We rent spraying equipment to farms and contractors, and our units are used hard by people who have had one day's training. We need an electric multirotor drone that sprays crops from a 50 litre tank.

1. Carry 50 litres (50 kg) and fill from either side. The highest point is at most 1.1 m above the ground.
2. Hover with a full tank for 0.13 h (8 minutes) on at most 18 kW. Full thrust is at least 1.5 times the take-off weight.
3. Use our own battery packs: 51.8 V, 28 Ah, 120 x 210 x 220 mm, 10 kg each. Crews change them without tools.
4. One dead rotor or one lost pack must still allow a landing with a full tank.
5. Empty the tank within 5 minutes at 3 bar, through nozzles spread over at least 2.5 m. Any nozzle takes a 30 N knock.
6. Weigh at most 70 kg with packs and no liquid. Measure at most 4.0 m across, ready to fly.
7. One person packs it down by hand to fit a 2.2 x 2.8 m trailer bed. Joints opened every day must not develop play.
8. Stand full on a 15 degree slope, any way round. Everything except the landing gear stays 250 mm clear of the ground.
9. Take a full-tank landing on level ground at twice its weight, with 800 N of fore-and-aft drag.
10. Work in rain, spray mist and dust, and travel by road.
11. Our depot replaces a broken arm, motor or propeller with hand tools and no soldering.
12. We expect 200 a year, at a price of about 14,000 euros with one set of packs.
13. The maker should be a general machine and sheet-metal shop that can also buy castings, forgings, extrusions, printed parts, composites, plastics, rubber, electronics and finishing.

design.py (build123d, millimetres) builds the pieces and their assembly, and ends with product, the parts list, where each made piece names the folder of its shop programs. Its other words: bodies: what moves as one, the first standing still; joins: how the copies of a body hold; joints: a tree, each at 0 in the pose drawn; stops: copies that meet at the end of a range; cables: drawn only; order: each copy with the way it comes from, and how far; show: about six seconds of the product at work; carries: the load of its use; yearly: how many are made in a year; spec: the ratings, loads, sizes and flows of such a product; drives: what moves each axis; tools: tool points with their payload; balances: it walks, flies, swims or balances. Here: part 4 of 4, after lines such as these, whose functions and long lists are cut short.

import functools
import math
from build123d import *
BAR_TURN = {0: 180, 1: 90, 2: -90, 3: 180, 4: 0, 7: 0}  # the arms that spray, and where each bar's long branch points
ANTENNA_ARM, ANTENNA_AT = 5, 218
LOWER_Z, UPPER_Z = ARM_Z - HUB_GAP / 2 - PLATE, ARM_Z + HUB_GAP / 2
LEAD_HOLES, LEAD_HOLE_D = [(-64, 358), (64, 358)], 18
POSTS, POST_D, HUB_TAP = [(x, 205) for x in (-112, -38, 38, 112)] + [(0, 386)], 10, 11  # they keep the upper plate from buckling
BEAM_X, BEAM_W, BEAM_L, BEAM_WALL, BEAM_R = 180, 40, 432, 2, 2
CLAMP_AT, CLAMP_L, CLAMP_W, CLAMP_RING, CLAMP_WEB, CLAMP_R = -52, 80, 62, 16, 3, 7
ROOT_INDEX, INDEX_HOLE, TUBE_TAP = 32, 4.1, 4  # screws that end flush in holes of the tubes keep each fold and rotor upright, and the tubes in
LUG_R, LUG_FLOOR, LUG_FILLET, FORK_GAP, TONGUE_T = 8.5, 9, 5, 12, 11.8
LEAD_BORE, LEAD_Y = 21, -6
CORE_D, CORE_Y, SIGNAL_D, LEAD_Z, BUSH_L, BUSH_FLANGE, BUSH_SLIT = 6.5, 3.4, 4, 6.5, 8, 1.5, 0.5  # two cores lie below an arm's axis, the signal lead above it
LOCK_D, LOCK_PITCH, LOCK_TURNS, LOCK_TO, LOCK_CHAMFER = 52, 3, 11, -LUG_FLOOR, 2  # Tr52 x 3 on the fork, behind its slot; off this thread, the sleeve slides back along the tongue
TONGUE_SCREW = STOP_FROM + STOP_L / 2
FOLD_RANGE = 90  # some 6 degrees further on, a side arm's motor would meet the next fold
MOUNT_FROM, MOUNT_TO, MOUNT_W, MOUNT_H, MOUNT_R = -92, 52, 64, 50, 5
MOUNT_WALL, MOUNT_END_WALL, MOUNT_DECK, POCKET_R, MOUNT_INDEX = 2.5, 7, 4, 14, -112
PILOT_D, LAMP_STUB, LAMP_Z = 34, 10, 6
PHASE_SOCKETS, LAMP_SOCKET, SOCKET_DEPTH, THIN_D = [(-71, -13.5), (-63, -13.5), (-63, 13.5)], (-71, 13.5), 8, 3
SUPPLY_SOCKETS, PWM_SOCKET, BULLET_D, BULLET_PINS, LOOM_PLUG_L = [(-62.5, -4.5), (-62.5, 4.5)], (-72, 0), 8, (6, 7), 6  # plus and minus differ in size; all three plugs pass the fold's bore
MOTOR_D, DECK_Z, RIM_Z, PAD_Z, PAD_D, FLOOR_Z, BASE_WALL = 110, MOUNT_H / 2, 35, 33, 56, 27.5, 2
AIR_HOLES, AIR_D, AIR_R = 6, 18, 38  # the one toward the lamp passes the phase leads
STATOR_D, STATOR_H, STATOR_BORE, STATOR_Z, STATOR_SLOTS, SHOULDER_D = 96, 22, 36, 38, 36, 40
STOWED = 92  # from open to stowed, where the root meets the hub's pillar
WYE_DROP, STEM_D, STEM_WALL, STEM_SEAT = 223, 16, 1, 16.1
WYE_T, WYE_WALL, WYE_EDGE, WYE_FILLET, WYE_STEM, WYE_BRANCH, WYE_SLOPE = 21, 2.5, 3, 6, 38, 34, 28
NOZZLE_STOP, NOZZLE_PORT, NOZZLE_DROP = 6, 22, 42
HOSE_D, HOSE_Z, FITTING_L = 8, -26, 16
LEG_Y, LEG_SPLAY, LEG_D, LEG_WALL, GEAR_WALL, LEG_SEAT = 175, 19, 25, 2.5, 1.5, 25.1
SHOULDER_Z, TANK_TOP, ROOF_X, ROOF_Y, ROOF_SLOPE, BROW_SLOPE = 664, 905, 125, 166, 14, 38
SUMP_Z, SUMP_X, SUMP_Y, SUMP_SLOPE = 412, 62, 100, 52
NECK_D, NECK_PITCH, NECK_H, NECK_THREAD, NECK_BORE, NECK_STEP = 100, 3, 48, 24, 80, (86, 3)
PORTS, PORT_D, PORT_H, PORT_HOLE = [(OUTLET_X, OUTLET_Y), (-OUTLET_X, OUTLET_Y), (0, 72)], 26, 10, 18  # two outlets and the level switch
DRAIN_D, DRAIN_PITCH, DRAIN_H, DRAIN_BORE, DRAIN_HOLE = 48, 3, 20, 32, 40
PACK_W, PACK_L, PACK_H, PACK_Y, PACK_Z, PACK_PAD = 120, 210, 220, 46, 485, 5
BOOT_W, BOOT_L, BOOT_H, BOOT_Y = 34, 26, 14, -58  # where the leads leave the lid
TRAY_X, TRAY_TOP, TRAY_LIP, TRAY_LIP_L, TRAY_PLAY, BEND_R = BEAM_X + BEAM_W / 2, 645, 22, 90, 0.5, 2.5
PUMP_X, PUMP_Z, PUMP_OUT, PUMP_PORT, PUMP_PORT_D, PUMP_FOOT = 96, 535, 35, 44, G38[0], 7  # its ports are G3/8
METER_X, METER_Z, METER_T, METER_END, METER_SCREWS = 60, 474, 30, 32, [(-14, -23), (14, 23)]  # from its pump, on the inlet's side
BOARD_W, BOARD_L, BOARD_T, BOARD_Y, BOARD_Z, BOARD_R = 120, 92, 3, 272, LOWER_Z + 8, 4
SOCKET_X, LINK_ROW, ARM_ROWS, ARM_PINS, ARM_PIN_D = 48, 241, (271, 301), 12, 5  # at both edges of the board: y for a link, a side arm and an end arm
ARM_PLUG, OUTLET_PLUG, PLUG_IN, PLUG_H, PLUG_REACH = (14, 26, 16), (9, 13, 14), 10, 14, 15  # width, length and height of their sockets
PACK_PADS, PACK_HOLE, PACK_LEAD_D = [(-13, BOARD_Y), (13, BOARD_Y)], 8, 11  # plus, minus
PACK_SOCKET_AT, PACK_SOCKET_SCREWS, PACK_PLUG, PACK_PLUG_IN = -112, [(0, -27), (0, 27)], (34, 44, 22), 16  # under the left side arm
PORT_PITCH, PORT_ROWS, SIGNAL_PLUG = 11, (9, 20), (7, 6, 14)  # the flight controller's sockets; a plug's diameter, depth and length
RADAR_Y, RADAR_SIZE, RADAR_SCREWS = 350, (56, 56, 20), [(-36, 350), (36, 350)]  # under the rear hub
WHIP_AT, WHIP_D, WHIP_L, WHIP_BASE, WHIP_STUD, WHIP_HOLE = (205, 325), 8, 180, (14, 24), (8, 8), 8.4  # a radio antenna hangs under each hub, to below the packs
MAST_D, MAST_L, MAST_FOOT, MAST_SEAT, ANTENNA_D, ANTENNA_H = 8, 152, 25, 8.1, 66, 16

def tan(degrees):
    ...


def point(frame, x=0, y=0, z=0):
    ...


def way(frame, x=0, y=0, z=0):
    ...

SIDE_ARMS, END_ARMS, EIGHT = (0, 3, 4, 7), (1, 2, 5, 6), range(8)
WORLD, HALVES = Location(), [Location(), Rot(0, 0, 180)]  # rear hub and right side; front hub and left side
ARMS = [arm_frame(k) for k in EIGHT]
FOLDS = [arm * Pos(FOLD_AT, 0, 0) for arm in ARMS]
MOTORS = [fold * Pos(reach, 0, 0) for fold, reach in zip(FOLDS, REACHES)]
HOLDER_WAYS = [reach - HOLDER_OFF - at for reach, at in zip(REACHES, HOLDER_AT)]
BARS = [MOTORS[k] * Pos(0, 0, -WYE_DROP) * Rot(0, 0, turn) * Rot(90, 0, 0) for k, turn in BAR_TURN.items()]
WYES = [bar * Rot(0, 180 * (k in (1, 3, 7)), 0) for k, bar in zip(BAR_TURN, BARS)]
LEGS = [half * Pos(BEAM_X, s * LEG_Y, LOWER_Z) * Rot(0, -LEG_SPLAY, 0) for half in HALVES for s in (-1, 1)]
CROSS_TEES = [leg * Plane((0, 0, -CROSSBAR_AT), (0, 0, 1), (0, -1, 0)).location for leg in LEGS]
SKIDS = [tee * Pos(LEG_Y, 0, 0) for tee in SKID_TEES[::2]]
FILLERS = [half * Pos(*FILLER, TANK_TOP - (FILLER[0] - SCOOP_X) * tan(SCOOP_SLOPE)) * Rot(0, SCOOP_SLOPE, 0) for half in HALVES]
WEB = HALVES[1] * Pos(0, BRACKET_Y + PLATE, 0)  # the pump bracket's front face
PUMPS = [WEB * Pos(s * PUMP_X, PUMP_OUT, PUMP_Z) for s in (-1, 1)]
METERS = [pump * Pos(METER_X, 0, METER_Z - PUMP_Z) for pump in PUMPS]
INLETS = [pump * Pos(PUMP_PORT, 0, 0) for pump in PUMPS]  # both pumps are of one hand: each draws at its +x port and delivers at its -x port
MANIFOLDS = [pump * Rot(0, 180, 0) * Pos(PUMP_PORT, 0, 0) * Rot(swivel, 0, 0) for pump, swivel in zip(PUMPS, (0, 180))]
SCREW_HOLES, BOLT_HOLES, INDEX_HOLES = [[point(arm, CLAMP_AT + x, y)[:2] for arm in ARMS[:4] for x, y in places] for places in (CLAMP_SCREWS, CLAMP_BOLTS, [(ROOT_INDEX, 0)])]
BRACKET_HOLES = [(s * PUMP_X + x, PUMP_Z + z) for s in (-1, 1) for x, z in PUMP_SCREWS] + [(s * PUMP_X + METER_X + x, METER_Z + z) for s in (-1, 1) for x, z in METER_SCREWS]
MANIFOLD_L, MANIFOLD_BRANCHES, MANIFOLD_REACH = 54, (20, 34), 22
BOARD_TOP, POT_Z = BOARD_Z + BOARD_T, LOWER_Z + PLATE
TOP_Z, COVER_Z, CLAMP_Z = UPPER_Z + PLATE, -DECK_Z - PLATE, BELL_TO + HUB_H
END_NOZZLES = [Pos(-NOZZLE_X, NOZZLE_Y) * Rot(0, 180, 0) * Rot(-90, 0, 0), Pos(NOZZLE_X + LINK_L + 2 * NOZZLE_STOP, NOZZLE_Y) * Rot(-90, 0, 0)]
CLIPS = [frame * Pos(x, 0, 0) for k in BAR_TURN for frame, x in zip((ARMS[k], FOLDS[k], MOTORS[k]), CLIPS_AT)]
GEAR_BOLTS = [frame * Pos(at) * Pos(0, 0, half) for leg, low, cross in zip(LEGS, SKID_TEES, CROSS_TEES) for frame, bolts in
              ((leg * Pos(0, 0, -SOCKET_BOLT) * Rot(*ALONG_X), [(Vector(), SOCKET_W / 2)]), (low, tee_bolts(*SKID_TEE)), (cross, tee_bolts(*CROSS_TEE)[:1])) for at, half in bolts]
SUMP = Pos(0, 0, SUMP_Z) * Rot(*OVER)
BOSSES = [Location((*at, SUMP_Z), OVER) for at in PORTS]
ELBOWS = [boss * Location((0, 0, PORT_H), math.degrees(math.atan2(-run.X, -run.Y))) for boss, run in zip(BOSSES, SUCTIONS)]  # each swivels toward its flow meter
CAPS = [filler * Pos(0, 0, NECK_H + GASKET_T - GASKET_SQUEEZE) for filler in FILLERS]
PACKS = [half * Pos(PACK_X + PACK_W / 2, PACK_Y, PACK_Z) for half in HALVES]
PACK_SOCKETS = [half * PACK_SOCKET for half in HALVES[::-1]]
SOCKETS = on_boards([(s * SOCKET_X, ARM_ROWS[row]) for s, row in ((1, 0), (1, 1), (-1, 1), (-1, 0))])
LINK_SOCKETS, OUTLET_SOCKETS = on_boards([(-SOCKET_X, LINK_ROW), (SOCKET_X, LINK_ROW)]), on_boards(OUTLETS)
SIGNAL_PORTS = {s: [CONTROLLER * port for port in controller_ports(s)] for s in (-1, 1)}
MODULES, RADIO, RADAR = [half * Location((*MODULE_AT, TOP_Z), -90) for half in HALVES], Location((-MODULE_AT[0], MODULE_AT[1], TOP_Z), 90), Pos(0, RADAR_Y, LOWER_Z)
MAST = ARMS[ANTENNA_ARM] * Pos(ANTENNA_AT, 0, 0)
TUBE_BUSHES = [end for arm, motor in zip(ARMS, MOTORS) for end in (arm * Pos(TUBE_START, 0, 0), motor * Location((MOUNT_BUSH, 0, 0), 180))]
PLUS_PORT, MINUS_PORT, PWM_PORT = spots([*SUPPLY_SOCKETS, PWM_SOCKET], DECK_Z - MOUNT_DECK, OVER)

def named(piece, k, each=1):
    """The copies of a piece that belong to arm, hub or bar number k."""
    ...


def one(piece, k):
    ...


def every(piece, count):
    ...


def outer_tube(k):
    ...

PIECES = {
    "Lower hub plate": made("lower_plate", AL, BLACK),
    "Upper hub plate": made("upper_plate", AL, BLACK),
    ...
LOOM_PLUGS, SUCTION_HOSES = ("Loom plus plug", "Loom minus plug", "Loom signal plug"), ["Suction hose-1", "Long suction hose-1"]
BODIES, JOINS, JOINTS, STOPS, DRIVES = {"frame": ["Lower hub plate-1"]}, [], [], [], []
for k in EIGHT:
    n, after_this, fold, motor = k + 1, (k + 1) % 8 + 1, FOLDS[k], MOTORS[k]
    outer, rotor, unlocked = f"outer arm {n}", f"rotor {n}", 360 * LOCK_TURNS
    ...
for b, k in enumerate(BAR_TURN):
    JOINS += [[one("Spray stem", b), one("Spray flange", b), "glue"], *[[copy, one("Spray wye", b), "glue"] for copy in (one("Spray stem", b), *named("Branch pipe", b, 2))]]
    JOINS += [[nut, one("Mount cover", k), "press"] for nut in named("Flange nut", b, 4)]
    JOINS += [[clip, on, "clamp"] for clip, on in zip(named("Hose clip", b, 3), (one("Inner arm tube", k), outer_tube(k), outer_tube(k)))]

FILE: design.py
for h in (0, 1):
    n = h + 1
    BODIES[f"pump rotor {n}"], BODIES[f"cap {n}"] = [one("Pump rotor", h)], [one(piece, h) for piece in ("Filler cap", "Cap gasket", "Cap vent")]
    JOINTS += [{"name": f"pump {n}", "type": "hinge", "on": "frame", "moves": f"pump rotor {n}", "at": point(PUMPS[h]), "axis": [0, 0, 1]},
               {"name": f"cap {n}", "type": "screw", "on": "frame", "moves": f"cap {n}", "at": point(CAPS[h]), "axis": way(CAPS[h], z=1), "pitch": NECK_PITCH, "range": [0, 2160], "comes_out": True}]
    DRIVES += [{"joint": f"pump {n}", "by": [one("Pump", h), one("Pump rotor", h)], "rated": 0.25, "peak": 0.5, "speed": 3000 * 6}]
    JOINS += [[copy, one(on, h), how] for piece, each, on, how in (  # plugs hold by their latches, inserts by their knurl, hoses by collets and straps by hook and loop
        ("Canopy standoff", 4, "Upper hub plate", "press"), ("Board standoff", 4, "Lower hub plate", "press"), ("Socket nut", 2, "Lower hub plate", "press"),
        ("Rivet nut", 2, "Side beam", "crimp"), ("Edge trim", 2, "Side beam", "glue"), ("Tank spacer", 2, "Side beam", "glue"),
        ("Tray rib", 2, "Battery tray", "weld"), ("Foot insert", 2, "Tank foot", "press"),
        ("Link socket", 2, "Distribution board", "solder"), ("Outlet socket", 2, "Distribution board", "solder"), ("Fuse holder", 2, "Distribution board", "solder"),
        ("Potting", 1, "Distribution board", "glue"), ("Potting", 1, "Board pot", "glue"), ("Power module", 1, "Upper hub plate", "glue"),
        ("Battery pad", 2, "Battery tray", "glue"), ("Skid sleeve", 2, "Skid", "press"), ("Skid plug", 2, "Skid", "press"), ("Cap vent", 1, "Filler cap", "press"),
        ("Cap gasket", 1, "Filler cap", "press"), ("Battery plug", 1, "Battery socket", "press"), ("Inlet elbow", 1, "Flow meter", "press"),
        ("Upright strap", 1, "Battery", "tie"), ("Upright strap", 1, "Battery tray", "tie"), ("Level strap", 1, "Battery", "tie"), ("Level strap", 1, "Battery tray", "tie"))
        for copy in named(piece, h, each)]
    JOINS += [[SUCTION_HOSES[h], one(socket, h), "press"] for socket in ("Outlet elbow", "Flow meter")]
BODIES["drain"] = ["Drain cap-1"]
JOINTS += [{"name": "drain", "type": "screw", "on": "frame", "moves": "drain", "at": point(SUMP, z=DRAIN_H), "axis": [0, 0, -1], "pitch": DRAIN_PITCH, "range": [0, 1800], "comes_out": True}]
JOINS += [[copy, "Tank-1", "weld"] for copy in (*every("Filler neck", 2), *every("Tank foot", 2), *every("Port boss", 3), "Drain neck-1")]  # spin welds; the feet by hot plate
JOINS += [[copy, plate, "press"] for n, plate in enumerate(("Lower hub plate-1", "Upper hub plate-1", "Lower hub plate-2", "Upper hub plate-2")) for copy in named("Hub grommet", n, 2)]
JOINS += [[copy, "Lower hub plate-2", "press"] for copy in every("Bracket nut", 4)] + [[copy, "Pump bracket-1", "press"] for copy in every("Pump nut", len(BRACKET_HOLES))]
JOINS += [[one(f"{use} plug", n), one(f"{use} socket", n), "press"] for use in ("Link", "Outlet") for n in range(4)]
JOINS += [[copy, "Flight controller-1", "press"] for copy in every("Signal plug", 2 * len(SIGNAL_PORTS[1]))] + [[copy, "Lower hub plate-1", "press"] for copy in every("Radar nut", 2)]
JOINS += [["Flight controller-1", "Upper hub plate-2", "glue"], ["Radio receiver-1", "Upper hub plate-1", "glue"],
          ["Mast clamp-1", one("Inner arm tube", ANTENNA_ARM), "clamp"], ["Antenna mast-1", "Mast clamp-1", "glue"], ["Satellite antenna-1", "Antenna mast-1", "glue"]]


# ---- Order of assembly
def put(what, frame=None, toward=(0, 0, 1), travel=60, first=None):
    """A step; first is the bench work that comes before it."""
    return {"put": [what] if isinstance(what, str) else list(what), **({"from": way(frame, *toward), "travel": travel} if frame else {}), **({"note": first} if first else {})}


def group(name, *steps):
    return {"group": name, "steps": list(steps)}


ABOVE, BELOW, OUTBOARD, INBOARD, LEFT, RIGHT = (0, 0, 1), (0, 0, -1), (1, 0, 0), (-1, 0, 0), (0, 1, 0), (0, -1, 0)


def leg_bolt(leg, n):
    bolt = GEAR_BOLTS[4 * leg + n]
    return [put(one("Leg bolt", 4 * leg + n), bolt, ABOVE, 45), put(one("Leg nut", 4 * leg + n), bolt, BELOW, 12)]


def trestle(h):
    """A crossbar with its two legs."""
    steps = [put(one("Crossbar", h))]
    for leg in ((1, 2), (3, 0))[h]:
        frame, cross = LEGS[leg], CROSS_TEES[leg]
        steps += [put(one("Right tee shell", leg), cross, BELOW, 20), put(one("Leg", leg), cross, ABOVE, 30), put(one("Left tee shell", leg), cross, ABOVE, 20),
                  put(one("Crossbar bolt", leg), cross, ABOVE, 40), put(one("Crossbar nut", leg), cross, BELOW, 12), *leg_bolt(leg, 3),
                  put(one("Leg socket", leg), frame, ABOVE), *leg_bolt(leg, 0), put(one("Skid tee", leg), frame, BELOW), *leg_bolt(leg, 2)]
    return group(f"trestle {h + 1}", *steps)


def spray_bar(b):
    bar, (short, long), ends, caps, nuts = BARS[b], named("Branch pipe", b, 2), named("End nozzle body", b, 2), named("Nozzle cap", b, 3), named("Pipe nut", b, 4)
    return group(f"bar {b + 1}", put(one("Spray wye", b)), put(one("Hose fitting", b), WYES[b], ABOVE, 12),
                 put(short, bar, (-1, -tan(WYE_SLOPE), 0), 30), put(long, bar, (1, -tan(WYE_SLOPE), 0), 30), put(nuts[0], bar, INBOARD, 30), put(ends[0], bar, INBOARD, 30),
                 *[put(copy, bar, OUTBOARD, 30) for copy in (nuts[1], one("Line nozzle body", b), one("Link pipe", b))], put(nuts[2], bar, OUTBOARD, 80),
                 put(nuts[3], bar, OUTBOARD, 30), put(ends[1], bar, OUTBOARD, 30), put(caps, bar, RIGHT, 20), put(one("Spray stem", b), bar, LEFT, 40))


MATCH_DRILL = "Drill the tube 3.3 through this screw's tapped hole, and run the M4 tap on through its wall."
GREASE_LOCK = "Grease the sleeve's thread, its lip and the O-ring."
LEVEL_MOUNT = "In the arm's jig, with the fold locked and its pin upright, level the mount on the tube's end."
WIRE_ARM = (f"Drill the root's index hole {INDEX_HOLE} from the jig's bush, and blow the tubes clean. Fold the arm, and draw the finished loom in its braid through from the root by a cord, "
            "small plugs first. Lay its leads into both slit bushes and push these home. As the arm opens, the length that the fold gives back settles in the outer tube.")


def arm_steps(k):
    """An arm is built, drilled and wired on the bench. Its loom's hub plugs pass the open root clamp ahead of the tube."""
    n, arm = k + 1, ARMS[k]
    bearings = list(zip(named("Bearing outer ring", k, 2), named("Bearing inner ring", k, 2)))
    screws, bushes = named("Fold screw, thread lock", k, 4), named("Tube bush", k, 2)
    antenna = [put("Mast clamp-1", arm, OUTBOARD, 80), put("Mast screw, thread lock-1", arm, LEFT, 20)] * (k == ANTENNA_ARM)
    if k in BAR_TURN:
        b = list(BAR_TURN).index(k)
        aside, cover = [spray_bar(b), group(f"cover {n}", put(one("Mount cover", k)), put(named("Flange nut", b, 4), arm, ABOVE, 5))], f"@cover {n}"
        below = [put(one("Spray flange", b), arm, BELOW, 20), put(named("Flange screw, thread lock", b, 4), arm, BELOW, 45), put(f"@bar {b + 1}", arm, BELOW, 40),
                 {"put": named("Hose clip", b, 3), "in_place": "tied"}]
    else:
        aside, cover, below = [], one("Mount cover", k), []
    return [
        group(f"bell {n}", put(one("Motor bell", k)), put(one("Motor shaft", k), arm, ABOVE), put(one("Magnet ring", k), arm, BELOW), put(one("Preload washer", k), arm, BELOW, 45)),
        group(f"motor {n}", put(one("Motor base", k)), put(bearings[0], arm, BELOW, 15), put(one("Bearing spacer", k), arm, ABOVE, 35), put(bearings[1], arm, ABOVE, 15),
              put(one("Motor stator", k), arm, ABOVE, 30), put(f"@bell {n}", arm, ABOVE), put(one("Shaft washer", k), arm, BELOW, 10), put(one("Shaft screw, thread lock", k), arm, BELOW, 20)),
        *aside,
        group(f"arm {n}", put(one("Inner arm tube", k)), put(one("Root cuff", k), arm, INBOARD, 200), *antenna,
              put(one("Fold fork", k), arm, OUTBOARD), put(screws[0], arm, LEFT, 15, MATCH_DRILL), put(screws[1], arm, RIGHT, 15, MATCH_DRILL),
              put(one("Fold tongue", k), arm, OUTBOARD, 30), put(one("Fold pin", k), arm, ABOVE, 45), put(one("Sleeve O-ring", k), arm, OUTBOARD, 125),
              {"put": [one("Lock sleeve", k)], "path": [[run * v for v in way(arm, 1)] for run in (5 * LOCK_PITCH, 145)], "lead": LOCK_PITCH, "at": point(FOLDS[k]), "note": GREASE_LOCK},
              put(one("Stop ring", k), arm, OUTBOARD), put(outer_tube(k), arm, OUTBOARD, 100), put(screws[2], arm, LEFT, 15, MATCH_DRILL), put(screws[3], arm, RIGHT, 15, MATCH_DRILL),
              put(one("Motor mount", k), arm, OUTBOARD), put(named("Pinch screw, thread lock", k, 2), arm, ABOVE, 35, LEVEL_MOUNT),
              put(one("Mount index screw, thread lock", k), arm, RIGHT, 15, MATCH_DRILL),
              put(bushes[0], arm, INBOARD, 12, WIRE_ARM), {"put": [bushes[1]], "path": [[20 * v for v in way(arm, 1)], [0, 0, -60]]},
              put(one("Arm lamp", k), arm, OUTBOARD, 15), put(one("Motor controller", k), arm, ABOVE, 20), put(named("Controller screw, thread lock", k, 2), arm, BELOW),
              put([one(plug, k) for plug in LOOM_PLUGS], arm, BELOW),
              put(f"@motor {n}", arm, ABOVE, 60), put(named("Motor screw, thread lock", k, 4), arm, BELOW), put(one("Lead bush", k), arm, BELOW),
              put(cover, arm, BELOW, 10), put(named("Cover screw, thread lock", k, 4), arm, BELOW, 15), *below),
        put(f"@arm {n}", arm, OUTBOARD, CLAMP_L + 20), put(one("Root index screw, thread lock", k), arm, ABOVE, 15),
        put(named("Hub bolt", k, 2), arm, ABOVE, 75), put(named("Hub nut", k, 2), arm, BELOW, 12), put(one("Arm plug", k), arm, ABOVE, 45)]


def propeller_steps(k):
    """Each blade is moulded round its tang and bush."""
    arm, names = ARMS[k], [f"blade {k + 1}{letter}" for letter in "ab"]
    first, second = names[::1 if k % 2 else -1]  # the one whose trailing edge lies inside goes under the other
    return [*[group(name, put(tang), put(bush, arm, ABOVE, 15), put(copy, arm, ABOVE, 15)) for name in names for copy, tang, bush in [BODIES[name]]],
            *[put(what, arm, ABOVE, 35) for what in (one("Propeller hub", k), named("Blade seat washer", k, 2), f"@{second}", f"@{first}", named("Blade washer", k, 2),
                                                    named("Wave washer", k, 2), one("Propeller clamp", k), named("Pivot washer", k, 2))],
            put(named("Propeller screw, thread lock", k, 2) + named("Pivot screw, thread lock", k, 2), arm, ABOVE, 40),
            {"put": [one("Blade holder", k)], "path": [[HOLDER_WAYS[k] * v for v in way(arm, -1)], [0, 0, 70]]}]


def hub_screws(h, upper):
    return named("Hub screw, thread lock", 2 * h + upper, len(SCREW_HOLES + POSTS))


def floor_steps(h):
    """The board gets its pack leads and is potted on the bench. Each clamp and post is screwed to the lower plate before that goes on the legs."""
    screws, nuts = hub_screws(h, False), named("Socket nut", h, 2) + (every("Bracket nut", 4) if h else every("Radar nut", 2))
    held = [(one("Root clamp", 4 * h + n), screws[2 * n:2 * n + 2]) for n in range(4)] + list(zip(named("Hub post", h, len(POSTS)), screws[len(SCREW_HOLES):]))
    on_board = [copy for piece, each in (("Arm socket", 4), ("Link socket", 2), ("Outlet socket", 2), ("Fuse holder", 2)) for copy in named(piece, h, each)]
    return [
        group(f"board {h + 1}", put(one("Distribution board", h)), put(on_board, WORLD, ABOVE, 10), put(one("Board pot", h), WORLD, BELOW, 20), {"put": [one("Potting", h)], "in_place": "poured"}),
        group(f"floor {h + 1}", put(one("Lower hub plate", h)), put(named("Board standoff", h, 4), WORLD, BELOW, 20), put(nuts, WORLD, ABOVE, 5), put(named("Hub grommet", 2 * h, 2), WORLD, BELOW, 10),
              *[step for copy, its_screws in held for step in (put(copy, WORLD, ABOVE), put(its_screws, WORLD, BELOW, 15))],
              put(f"@board {h + 1}", WORLD, ABOVE), put(named("Board screw, thread lock", h, 4), WORLD, ABOVE, 20)),
        put(f"@floor {h + 1}", WORLD, ABOVE, 20), put(named("Gear screw, thread lock", h, 2), WORLD, ABOVE, 15),
        put(one("Radio antenna", h), WORLD, BELOW, 15), put(one("Antenna nut, thread lock", h), WORLD, ABOVE, 15)]


def side_steps(h):
    half, socket = HALVES[h], PACK_SOCKETS[h]
    return [group(f"tray {h + 1}", put(one("Battery tray", h)), put(named("Tray rib", h, 2), half, (-1, 0, -1), 30)),
            put(f"@tray {h + 1}", half, OUTBOARD, 60), put(named("Tray screw, thread lock", h, 2), half, OUTBOARD, 20), put(named("Battery pad", h, 2), half, OUTBOARD, 20),
            put(one("Battery socket", h), socket, BELOW, 20), put(named("Socket screw, thread lock", h, 2), socket, BELOW, 10)]


ORDER = [
    trestle(0), trestle(1), put("Skid-1"), put("@trestle 1", WORLD, LEFT, 190), put("@trestle 2", WORLD, RIGHT, 190), put("Skid-2", WORLD, LEFT, 540),
    *[step for leg in range(4) for step in leg_bolt(leg, 1)],
    *[put(one(piece, 2 * h + end), SKIDS[h] * HALVES[end], OUTBOARD, 140) for piece in ("Skid sleeve", "Skid plug") for h in (0, 1) for end in (0, 1)],
    *floor_steps(0), *floor_steps(1),
    *[step for h in (0, 1) for step in (
        group(f"beam {h + 1}", put(one("Side beam", h)), put(named("Rivet nut", h, 2), HALVES[h], OUTBOARD, 15), put(named("Tank spacer", h, 2), WORLD, BELOW),
              *[put(one("Edge trim", 2 * h + end), HALVES[h] * HALVES[end], LEFT, 10) for end in (0, 1)]),
        put(f"@beam {h + 1}", WORLD, ABOVE))],
    put(every("Beam spacer", 8), WORLD, ABOVE),
    *[step for h in (0, 1) for step in (
        group(f"deck {h + 1}", put(one("Upper hub plate", h)), put(named("Canopy standoff", h, 4), WORLD, BELOW, 12), put(named("Hub grommet", 2 * h + 1, 2), WORLD, ABOVE, 10)),
        put(f"@deck {h + 1}", WORLD, ABOVE, 20), put(hub_screws(h, True), WORLD, ABOVE, 15), put(named("Beam bolt, thread lock", h, 4), WORLD, ABOVE, 75))],
    put(every("Link plug", 4) + every("Outlet plug", 4), WORLD, ABOVE, 45),
    *[step for k in EIGHT for step in arm_steps(k)],
    put("Terrain radar-1", WORLD, BELOW, 20), put(every("Radar screw, thread lock", 2), WORLD, BELOW, 10),
    *side_steps(0), *side_steps(1),
    group("bracket", put("Pump bracket-1"), put(every("Pump nut", len(BRACKET_HOLES)), WEB, RIGHT, 5)),
    put("@bracket", WORLD, BELOW, 20), put(every("Bracket screw, thread lock", 4), WORLD, BELOW, 10),
    *[step for h in (0, 1) for step in (
        group(f"pump set {h + 1}", put([one("Pump", h), one("Pump rotor", h)]), put(one("Inlet elbow", h), INLETS[h], OUTBOARD, 12),
              put(one("Manifold", h), MANIFOLDS[h], OUTBOARD, 15), put(one("Flow meter", h), WEB, BELOW, 20)),
        put(f"@pump set {h + 1}", WEB, LEFT, 20))],
    put(every("Pump screw, thread lock", len(BRACKET_HOLES)), WEB, LEFT, 15),
    put(["Flight controller-1", *every("Power module", 2), "Radio receiver-1"], WORLD, ABOVE, 20), put("Antenna mast-1", WORLD, ABOVE, 30), put("Satellite antenna-1", WORLD, ABOVE, 30),
    *[put(one("Signal plug", n), port, ABOVE, 10) for n, port in enumerate(SIGNAL_PORTS[-1] + SIGNAL_PORTS[1])],
    group("tank", put("Tank-1"), *[put(one("Filler neck", h), FILLERS[h], ABOVE, 15) for h in (0, 1)],
          put([*every("Tank foot", 2), *every("Port boss", 3), "Drain neck-1"], WORLD, BELOW, 15), put(every("Foot insert", 4), WORLD, BELOW, 15),
          put([*every("Outlet elbow", 2), "Level switch-1", "Drain cap-1"], WORLD, BELOW)),
    put("@tank", WORLD, ABOVE, 320), put(every("Tank screw, thread lock", 4), WORLD, BELOW, 65),
    {"put": SUCTION_HOSES, "in_place": "threaded"},  # bent by hand and pushed in at both ends
    put(["Front canopy-1", "Rear canopy-1"], WORLD, ABOVE, 90), put(every("Canopy screw, nylon patch", 8), WORLD, ABOVE, 12),
    *[step for h in (0, 1) for step in (
        put(one("Fill screen", h), FILLERS[h], ABOVE, 80),
        group(f"cap {h + 1}", put(one("Filler cap", h)), put(one("Cap gasket", h), CAPS[h], BELOW, 25), put(one("Cap vent", h), CAPS[h], ABOVE, 10)), put(f"@cap {h + 1}", CAPS[h], ABOVE, 30))],

    *[step for k in EIGHT for step in propeller_steps(k)],
    *[step for h in (0, 1) for step in (
        {"put": [one("Battery", h)], "path": [[0, 0, TRAY_LIP + 3], [140 * v for v in way(HALVES[h], 1)]]}, {"put": [one("Upright strap", h)], "in_place": "tied"}, {"put": [one("Level strap", h)], "in_place": "tied"},
        {"put": [one("Battery plug", h)], "path": [[(PACK_PLUG_IN + 2) * v for v in way(PACK_SOCKETS[h], 1)], [0, 0, -20], [300 * v for v in way(PACK_SOCKETS[h], 1)]]})],
]


# ---- Cables and hoses
def via(frame, at, toward, body="frame"):
    return [body, point(frame, *at), way(frame, *toward)]


def cable(d, finish, *through):
    return {"d": d, "finish": finish, "through": list(through)}


RED_LEAD, BLACK_LEAD, HOSE = "red rubber", "black rubber", "#dfe8da plastic"
LINK_D, LINK_LANES, SIGNAL_LANES, LANE_X = 7.5, (622, 613), (631.5, 636, 640.5, 645), BEAM_X - 13  # heights in a beam, inboard of its spacers
COAX_LANE, CAN_ASIDE = 606, 14
SLACK_FROM, SLACK_R, SLACK_PITCH, SLACK_TURNS, BRAID_D, BRAID_FROM = 130, 12, 130, 3, 17, -60
REAR, FRONT = HALVES


def backward(way_points):
    return [[body, at, [-v for v in toward]] for body, at, toward in reversed(way_points)]


def past_fold(k, y=0, z=0):
    """Through the bore beside the fold's pin, from one end of the braided sleeve to the other."""
    outer = f"outer arm {k + 1}"
    return [via(FOLDS[k], (x, LEAD_Y + y, z), OUTBOARD, body) for x, body in ((BRAID_FROM, "frame"), (-LUG_FLOOR, "frame"), (LUG_FLOOR, outer), (TONGUE_SCREW, outer))]


def through_arm(k, y, z, phase):
    """From the root of an arm to the motor mount. The loom is gripped with the arm folded; open, the spare length lies in loose turns in the outer tube."""
    outer, fold, sweep = f"outer arm {k + 1}", FOLDS[k], 2 * math.pi * SLACK_R / SLACK_PITCH
    turns = [via(fold * Pos(SLACK_FROM + SLACK_PITCH * n / 3, 0, 0) * Rot(phase + 120 * n, 0, 0), (0, SLACK_R, 0), (1, 0, sweep), outer) for n in range(3 * SLACK_TURNS + 1)]
    root, end = TUBE_BUSHES[2 * k:2 * k + 2]
    return [*[via(root, (x, y, z), OUTBOARD) for x in (-BUSH_FLANGE, BUSH_L)], *past_fold(k, y, z / 2), *turns, *[via(end, (x, -y, z), INBOARD, outer) for x in (BUSH_L, -BUSH_FLANGE)]]


def along_beam(s, z):
    """From the rear hub to the front one, inside the beam on side s: straight past all spacers and rivet nuts."""
    return [via(WORLD, (s * LANE_X, y, z), RIGHT) for y in (BEAM_L / 2 - 2, 140, -140, 2 - BEAM_L / 2)]


def into_port(s, n):
    return via(SIGNAL_PORTS[s][n], (0, 0, SIGNAL_PLUG[2]), BELOW)


def up_the_window(s, n):
    """From under the front hub's upper plate to socket n on side s of the flight controller."""
    y = 252 + 6 * n
    return [via(FRONT, (s * 92, y, 644), (-s, 0, 0.1)), via(FRONT, (s * 62, y + 2, TOP_Z + PORT_ROWS[n % 2] - 6), (-s, 0.2, 0.6)), into_port(s, n)]


def from_rear(s, lane):
    """From the mouth of the beam on side s, in that lane, to the flight controller."""
    z, n = SIGNAL_LANES[lane], len(SIGNAL_LANES) - 1 - lane
    return [*along_beam(s, z), via(FRONT, (-s * 140, 238 + 3 * n, z), (s, 0.3, 0)), *up_the_window(-s, n)]


def up_the_holes(s, dx, dy, n):
    """Up through the lead holes of the front hub, to socket n in the flight controller's end."""
    x, y = s * (LEAD_HOLES[1][0] + dx), LEAD_HOLES[1][1] + dy
    return [via(FRONT, (x, y, LOWER_Z - 6), ABOVE), via(FRONT, (x, y, TOP_Z + 3), ABOVE), into_port(s, 6 + n)]


def arm_cables(k):
    half, motor, outer, s, end_arm = HALVES[k // 4], MOTORS[k], f"outer arm {k + 1}", 1 if k % 4 < 2 else -1, k in END_ARMS
    under, level = DECK_Z - MOUNT_DECK, ARM_PLUG[2] + PLUG_H / 2
    if half == FRONT:
        orders = backward(up_the_window(s, 4 + end_arm))
    else:
        orders = backward([via(half, (s * 122, 272, SIGNAL_LANES[1]), (s * 0.5, -1, 0))] * end_arm + from_rear(s, end_arm))
    return [
        *[cable(CORE_D, finish, via(SOCKETS[k], (PLUG_REACH, side * ARM_PINS / 2, level), OUTBOARD), *[via(SOCKETS[k], (52, side * CORE_Y - s * 17, 14), OUTBOARD)] * end_arm,
                *through_arm(k, side * CORE_Y, -LEAD_Z, 225 + 20 * side), via(motor * port, (0, 0, LOOM_PLUG_L), BELOW, outer))
          for side, port, finish in ((-1, PLUS_PORT, RED_LEAD), (1, MINUS_PORT, BLACK_LEAD))],
        cable(SIGNAL_D, BLACK_LEAD, *orders, *through_arm(k, 0, LEAD_Z, 135), via(motor * PWM_PORT, (0, 0, LOOM_PLUG_L), BELOW, outer)),
        cable(BRAID_D, "#18181c fabric", *past_fold(k)),  # a braided sleeve round the three, over all of their travel
        *[cable(CORE_D, BLACK_LEAD, via(motor, (AIR_R + dx, dy, STATOR_Z - 4), BELOW, outer), via(motor, (AIR_R + dx, dy, under), BELOW, outer), via(motor, (12, dy, z), INBOARD, outer),
                via(motor, (x + 24, y, z), INBOARD, outer), via(motor, (x, y, under), ABOVE, outer))
          for (x, y), (dx, dy, z) in zip(PHASE_SOCKETS, ((1.9, -3.3, -8), (-3.8, 0, 0), (1.9, 3.3, -7)))],
        cable(THIN_D, BLACK_LEAD, via(motor, (MOUNT_TO - MOUNT_WALL, 0, LAMP_Z), INBOARD, outer), via(motor, (40, 12, 0), (-0.5, 1, -0.5), outer), via(motor, (15, 21, -7), INBOARD, outer),
              via(motor, (LAMP_SOCKET[0] + 20, 21, -7), INBOARD, outer), via(motor, (*LAMP_SOCKET, under), ABOVE, outer))]


def spray_hose(b, k):
    motor, wye, outer, s = MOTORS[k], WYES[b], f"outer arm {k + 1}", 1 if k in (0, 1, 7) else -1
    manifold, branch = MANIFOLDS[s < 0], MANIFOLD_BRANCHES[k in SIDE_ARMS]
    run = PUMP_X + PUMP_PORT + branch
    start = [via(manifold, (MANIFOLD_L, 0, 0), OUTBOARD) if k in (4, 7) else via(manifold, (branch, -MANIFOLD_REACH, 0), RIGHT)]
    if k == 4:  # the left pump delivers toward the middle, so its hoses turn and pass in front of it
        start += [via(FRONT, (-28, 280, PUMP_Z), LEFT), via(FRONT, (8, 316, PUMP_Z), OUTBOARD), via(FRONT, (120, 316, PUMP_Z), OUTBOARD), via(FRONT, (215, 300, PUMP_Z + 6), (1, -0.1, 0.15))]
    elif s < 0:
        lane = 297 + 9.5 * (k in SIDE_ARMS)
        start += [via(FRONT, (58, lane, PUMP_Z), OUTBOARD), via(FRONT, (126, lane, PUMP_Z + 8), (1, 0, 0.3)), via(FRONT, (run, 256, PUMP_Z + 18), RIGHT), via(FRONT, (run, 190, PUMP_Z), RIGHT)]
    if k not in (4, 7):
        start += [via(WORLD, (s * run, LEG_Y + 25, PUMP_Z), LEFT)]
    along = [via(clip, (0, 0, HOSE_Z), OUTBOARD, body) for clip, body in zip(CLIPS[3 * b:], ("frame", outer, outer))]
    slack = via(FOLDS[k], (-10, 14, -72), OUTBOARD)
    port = WYE_T / 2 + FITTING_L
    return cable(HOSE_D, HOSE, *start, along[0], slack, along[1], along[2], via(wye, (0, 60, port + 60), RIGHT, outer) if k in END_ARMS else
                 via(motor, (-55, -70 * way(wye, z=1)[0] * way(motor, y=-1)[0] - 70 * way(wye, z=1)[1] * way(motor, y=-1)[1], 45 - WYE_DROP), (1, 0, -1), outer), via(wye, (0, 0, port), BELOW, outer))


def pack_leads(h):
    """Two power leads and the CAN lead run from the pack to its plug; the power goes on from the socket to the board."""
    pack, socket, hub, (length, _, height), apart = PACKS[h], PACK_SOCKETS[h], HALVES[1 - h], PACK_PLUG, PACK_LEAD_D / 2 + 1
    bow = -42 if h == 0 else 16  # the right lead lies along the beam, the left hangs free
    return [
        *[cable(d, BLACK_LEAD, *[via(pack, (aside, y, PACK_H + BOOT_H / 2), RIGHT) for y in (BOOT_Y - BOOT_L / 2, 8 - PACK_L / 2)],
                via(pack, (bow + aside, -PACK_L / 2 - 65, PACK_H - 55), (0, -1, -1.2)), via(pack, (18 + aside, -PACK_L / 2 - 160, 92), RIGHT),
                via(socket, (1.5 * length, -aside, -height / 2), INBOARD)) for d, aside in ((PACK_LEAD_D, apart), (PACK_LEAD_D, -apart), (THIN_D, CAN_ASIDE))],
        *[cable(PACK_LEAD_D, finish, via(socket, (-length / 2, -apart * side, -height / 2), INBOARD), via(hub, (pad[0] - 36, pad[1] - 7 + 7 * side, 566), OUTBOARD),
                via(hub, (*pad, POT_Z), ABOVE), via(hub, (*pad, BOARD_Z), ABOVE)) for side, pad, finish in zip((1, -1), PACK_PADS, (RED_LEAD, BLACK_LEAD))]]


def from_pack_socket(h):
    """A pack's CAN lead, from its socket toward the lead hole on that side."""
    length, _, height = PACK_PLUG
    return [via(PACK_SOCKETS[h], (-length / 2, -CAN_ASIDE, -height / 2), INBOARD), via(HALVES[1 - h], (-98, 322, 576), (0.6, 1, 0))]


def to_whip(half, z):
    """Between two root clamps, and down into an antenna."""
    return [via(half, (165, 286, z), (0.5, 1, 0)), via(half, (WHIP_AT[0] - 14, WHIP_AT[1] - 12, 620), (1, 0.9, 0)), via(half, (*WHIP_AT, LOWER_Z + WHIP_STUD[1]), BELOW)]


def link(s, side, z, finish):
    """One core of the link in the beam on side s, from plug to plug."""
    rear, front = [[via(socket, (PLUG_REACH, side * ARM_PINS / 2, ARM_PLUG[2] + PLUG_H / 2), OUTBOARD), via(socket, (92, side * 3, z - BOARD_TOP), OUTBOARD)]
                   for socket in (LINK_SOCKETS[s > 0], LINK_SOCKETS[2 + (s < 0)])]
    return cable(LINK_D, finish, *rear, *along_beam(s, z), *backward(front))


def from_outlet(n, dy=0):
    return via(OUTLET_SOCKETS[n], (0, dy, OUTLET_PLUG[2] + PLUG_H), ABOVE)


def down_the_hole(half, s):
    """From over an outlet, down through the lower lead hole on side s."""
    x, y = s * (LEAD_HOLES[1][0] - 4.5), LEAD_HOLES[1][1] - 2
    return [via(half, (s * 30, 334, 642), (s, 0.7, -0.2)), via(half, (x, y, BOARD_TOP), BELOW), via(half, (x, y, LOWER_Z - 6), BELOW)]


def from_unit(unit, x):
    return via(unit, (x, -20, 7), RIGHT)


def under_the_deck(s, lane):
    """From a unit on the rear hub, down through the window and back toward the beam on side s."""
    return [via(REAR, (s * 72, 252, 652), (0, -1, -0.6)), via(REAR, (s * 92, 234, 644), (s, 0, 0)), via(REAR, (s * 145, 234, SIGNAL_LANES[lane]), (s, 0, 0)), *from_rear(s, lane)]


# Supply: two packs in parallel, 51.8 V, 350 A in loaded hover and 840 A for the seconds of full thrust. Each feeds the potted board of one hub through 35 mm2 and a latched
# anti-spark plug of 350 A, 500 A peak, so that either pack alone holds a hover. Two plugged links of 2 x 10 mm2, one in each beam, tie the boards.
# Rotors: each 120 A controller takes 52 V, 44 A in hover and 105 A at most, from a keyed outlet through 2 x 8 mm2, and its orders through a PWM lead of its own
# from the flight controller: one loom, with plugs at both ends. Three phase leads of 8 mm2 (58 A in hover, 105 A at most) come from its stator; it gives its lamp 5 V.
# Pumps: 52 V 2 A each, through a twin lead from a fused outlet of the front board. A PWM lead from the flight controller starts, meters and stops each one by its
# flow meter and the level switch; without a signal it stands still.
# 5 V, 5 A: from two power modules, each on a fused outlet of its own board, to the two inputs of the flight controller; either one carries it. Its ports limit the
# current to the antenna, radio, flow meters and level switch. No 5 V runs through the arms.
# Packs: each one's board reports voltage, current, charge and temperature through the signal contacts of its plug and a CAN lead of its own, and both power modules
# report the bus voltage. The flight controller passes them to the pilot, warns at 50.4 V or when a pack drops out, and returns to land at 49 V.
# Radio: two antennas, under the rear hub on the right and the front hub on the left, each on a coaxial lead to the receiver, which takes the better signal.
# Radar: 52 V from a fused outlet of the rear board; its lead gives the flight controller the height over the crop.
# There are no brakes, encoders or stop button: the radio stops motors and pumps, and the plugs isolate them.
CABLES = [
    *[lead for k in EIGHT for lead in arm_cables(k)], *pack_leads(0), *pack_leads(1),
    *[link(s, side, z, finish) for s in (-1, 1) for side, z, finish in zip((-1, 1), LINK_LANES, (RED_LEAD, BLACK_LEAD))],
    *[cable(SIGNAL_D, RED_LEAD, from_outlet(2 * h + 1), via(half, (10, 280, 644), RIGHT), via(half, (42, 230, 650), (1, -0.2, 0.4)), *backward([from_unit(MODULES[h], 20)])) for h, half in enumerate(HALVES)],
    cable(SIGNAL_D, RED_LEAD, from_unit(MODULES[0], -14), *under_the_deck(1, 3)),
    cable(SIGNAL_D, RED_LEAD, from_unit(MODULES[1], -14), via(FRONT, (80, 300, TOP_Z + 20), LEFT), into_port(1, 6)),
    cable(THIN_D, BLACK_LEAD, *from_pack_socket(0), *up_the_holes(-1, 3.5, -3.5, 0)),
    cable(THIN_D, BLACK_LEAD, *from_pack_socket(1), *[via(REAR, (-LEAD_HOLES[1][0] - 2, LEAD_HOLES[1][1] + 2, z), ABOVE) for z in (LOWER_Z - 6, BOARD_TOP)],
          via(REAR, (-72, 318, 643), (-0.2, -1, 0)), via(REAR, (-140, 246, SIGNAL_LANES[3]), (-1, -0.4, 0)), *from_rear(-1, 3)),
    cable(THIN_D, BLACK_LEAD, from_unit(RADIO, 23), via(REAR, (50, 282, TOP_Z + 7), OUTBOARD), via(REAR, (90, 280, 646), OUTBOARD), via(REAR, (135, 277, 645), OUTBOARD), *to_whip(REAR, 640)),
    cable(THIN_D, BLACK_LEAD, from_unit(RADIO, -14), via(REAR, (-78, 232, 640), BELOW), via(REAR, (-104, 226, COAX_LANE), INBOARD), via(REAR, (-148, 232, COAX_LANE), INBOARD),
          *along_beam(-1, COAX_LANE), via(FRONT, (160, 260, COAX_LANE), LEFT), *to_whip(FRONT, COAX_LANE + 6)),
    cable(SIGNAL_D, BLACK_LEAD, from_unit(RADIO, 14), *under_the_deck(-1, 2)),
    cable(SIGNAL_D, RED_LEAD, from_outlet(0), *down_the_hole(REAR, -1), via(RADAR, (-RADAR_SIZE[0] / 2, 14, -15), OUTBOARD)),
    cable(SIGNAL_D, BLACK_LEAD, via(RADAR, (RADAR_SIZE[0] / 2, 14, -15), OUTBOARD), via(REAR, (*LEAD_HOLES[1], LOWER_Z - 4), ABOVE), via(REAR, (*LEAD_HOLES[1], BOARD_TOP), ABOVE),
          via(REAR, (72, 318, 643), (0.2, -1, 0)), via(REAR, (140, 242, SIGNAL_LANES[2]), (1, -0.4, 0)), *from_rear(1, 2)),
    *[cable(SIGNAL_D, RED_LEAD, from_outlet(2, -2.5 * s), *down_the_hole(FRONT, s), via(pump, (-8, 24.7, -60), RIGHT)) for s, pump in zip((-1, 1), PUMPS)],
    *[cable(THIN_D, BLACK_LEAD, via(pump, (0, 26, -50), LEFT), *up_the_holes(s, -1, -4, 1)) for s, pump in zip((-1, 1), PUMPS)],
    *[cable(THIN_D, BLACK_LEAD, via(meter, (0, METER_T / 2, 0), LEFT), *up_the_holes(s, -3, 2, 2)) for s, meter in zip((-1, 1), METERS)],
    cable(THIN_D, BLACK_LEAD, via(BOSSES[2], (0, 0, PORT_H + 8), ABOVE), via(WORLD, (55, 20, SUMP_Z - 50), RIGHT), via(WORLD, (58, -280, SUMP_Z - 20), (0, -1, 0.5)), *up_the_holes(-1, 2, 3.5, 3)),
    cable(SIGNAL_D, BLACK_LEAD, via(MAST, (-14, 0, MAST_FOOT + MAST_L), BELOW), via(MAST, (-12, 4, 60), BELOW), via(MAST, (-45, 24, 0), (-1, 0, -1)), via(MAST, (-110, 6, -27), INBOARD),
          via(ARMS[ANTENNA_ARM], (-5, 35, -45), (-1, 0.9, 0)), *up_the_holes(1, 2, 3.5, 3)),
    *[spray_hose(b, k) for b, k in enumerate(BAR_TURN)],
]


def all_arms(joint, value):
    return {joint.format(k + 1): value for k in EIGHT}


product = {
    "name": "Octocopter crop spraying drone, 50 litres",
    "yearly": 200,
    "pieces": PIECES, "bodies": BODIES, "joins": JOINS, "joints": JOINTS, "stops": STOPS, "drives": DRIVES, "order": ORDER, "cables": CABLES,
    "balances": True,
    "tools": [{"on": "Tank-1", "at": [0, 0, SHOULDER_Z], "payload_kg": 50}],
    "carries": [{"on": ["Tank-1"], "newtons": 500}],
    "spec": {"grams": 56000,
             "volts": 51.8, "watts": 18000, "run_hours": 0.13, "use": "outdoor, wet, vehicle", "rpm": 3400,
             "flows": [*[{"of": "water", "bar": 0.05, "in": point(elbow), "out": point(manifold, MANIFOLD_L - 2), "open": {}, "bore": 5} for elbow, manifold in zip(ELBOWS, MANIFOLDS)],
                       {"of": "water", "bar": 3, "in": point(WYES[0], z=WYE_T / 2 + FITTING_L - 2), "out": point(BARS[0] * END_NOZZLES[1], z=-NOZZLE_DROP - 15), "open": {}, "bore": 4}]},
    "show": [
        {"move": {joint["name"]: joint["range"][1] for joint in JOINTS if joint.get("loose")}, "seconds": 0.5},
        {"move": all_arms("blade {}a", STOWED) | all_arms("blade {}b", STOWED), "seconds": 1},
        {"move": all_arms("rotor {}", 1440) | {"pump 1": 1440, "pump 2": 1440}, "seconds": 2.5, "steady": True},
        {"move": all_arms("blade {}a", 0) | all_arms("blade {}b", 0) | all_arms("lock {}", 360 * LOCK_TURNS), "seconds": 1},
        {"move": all_arms("fold {}", FOLD_RANGE), "seconds": 1.5}],
}
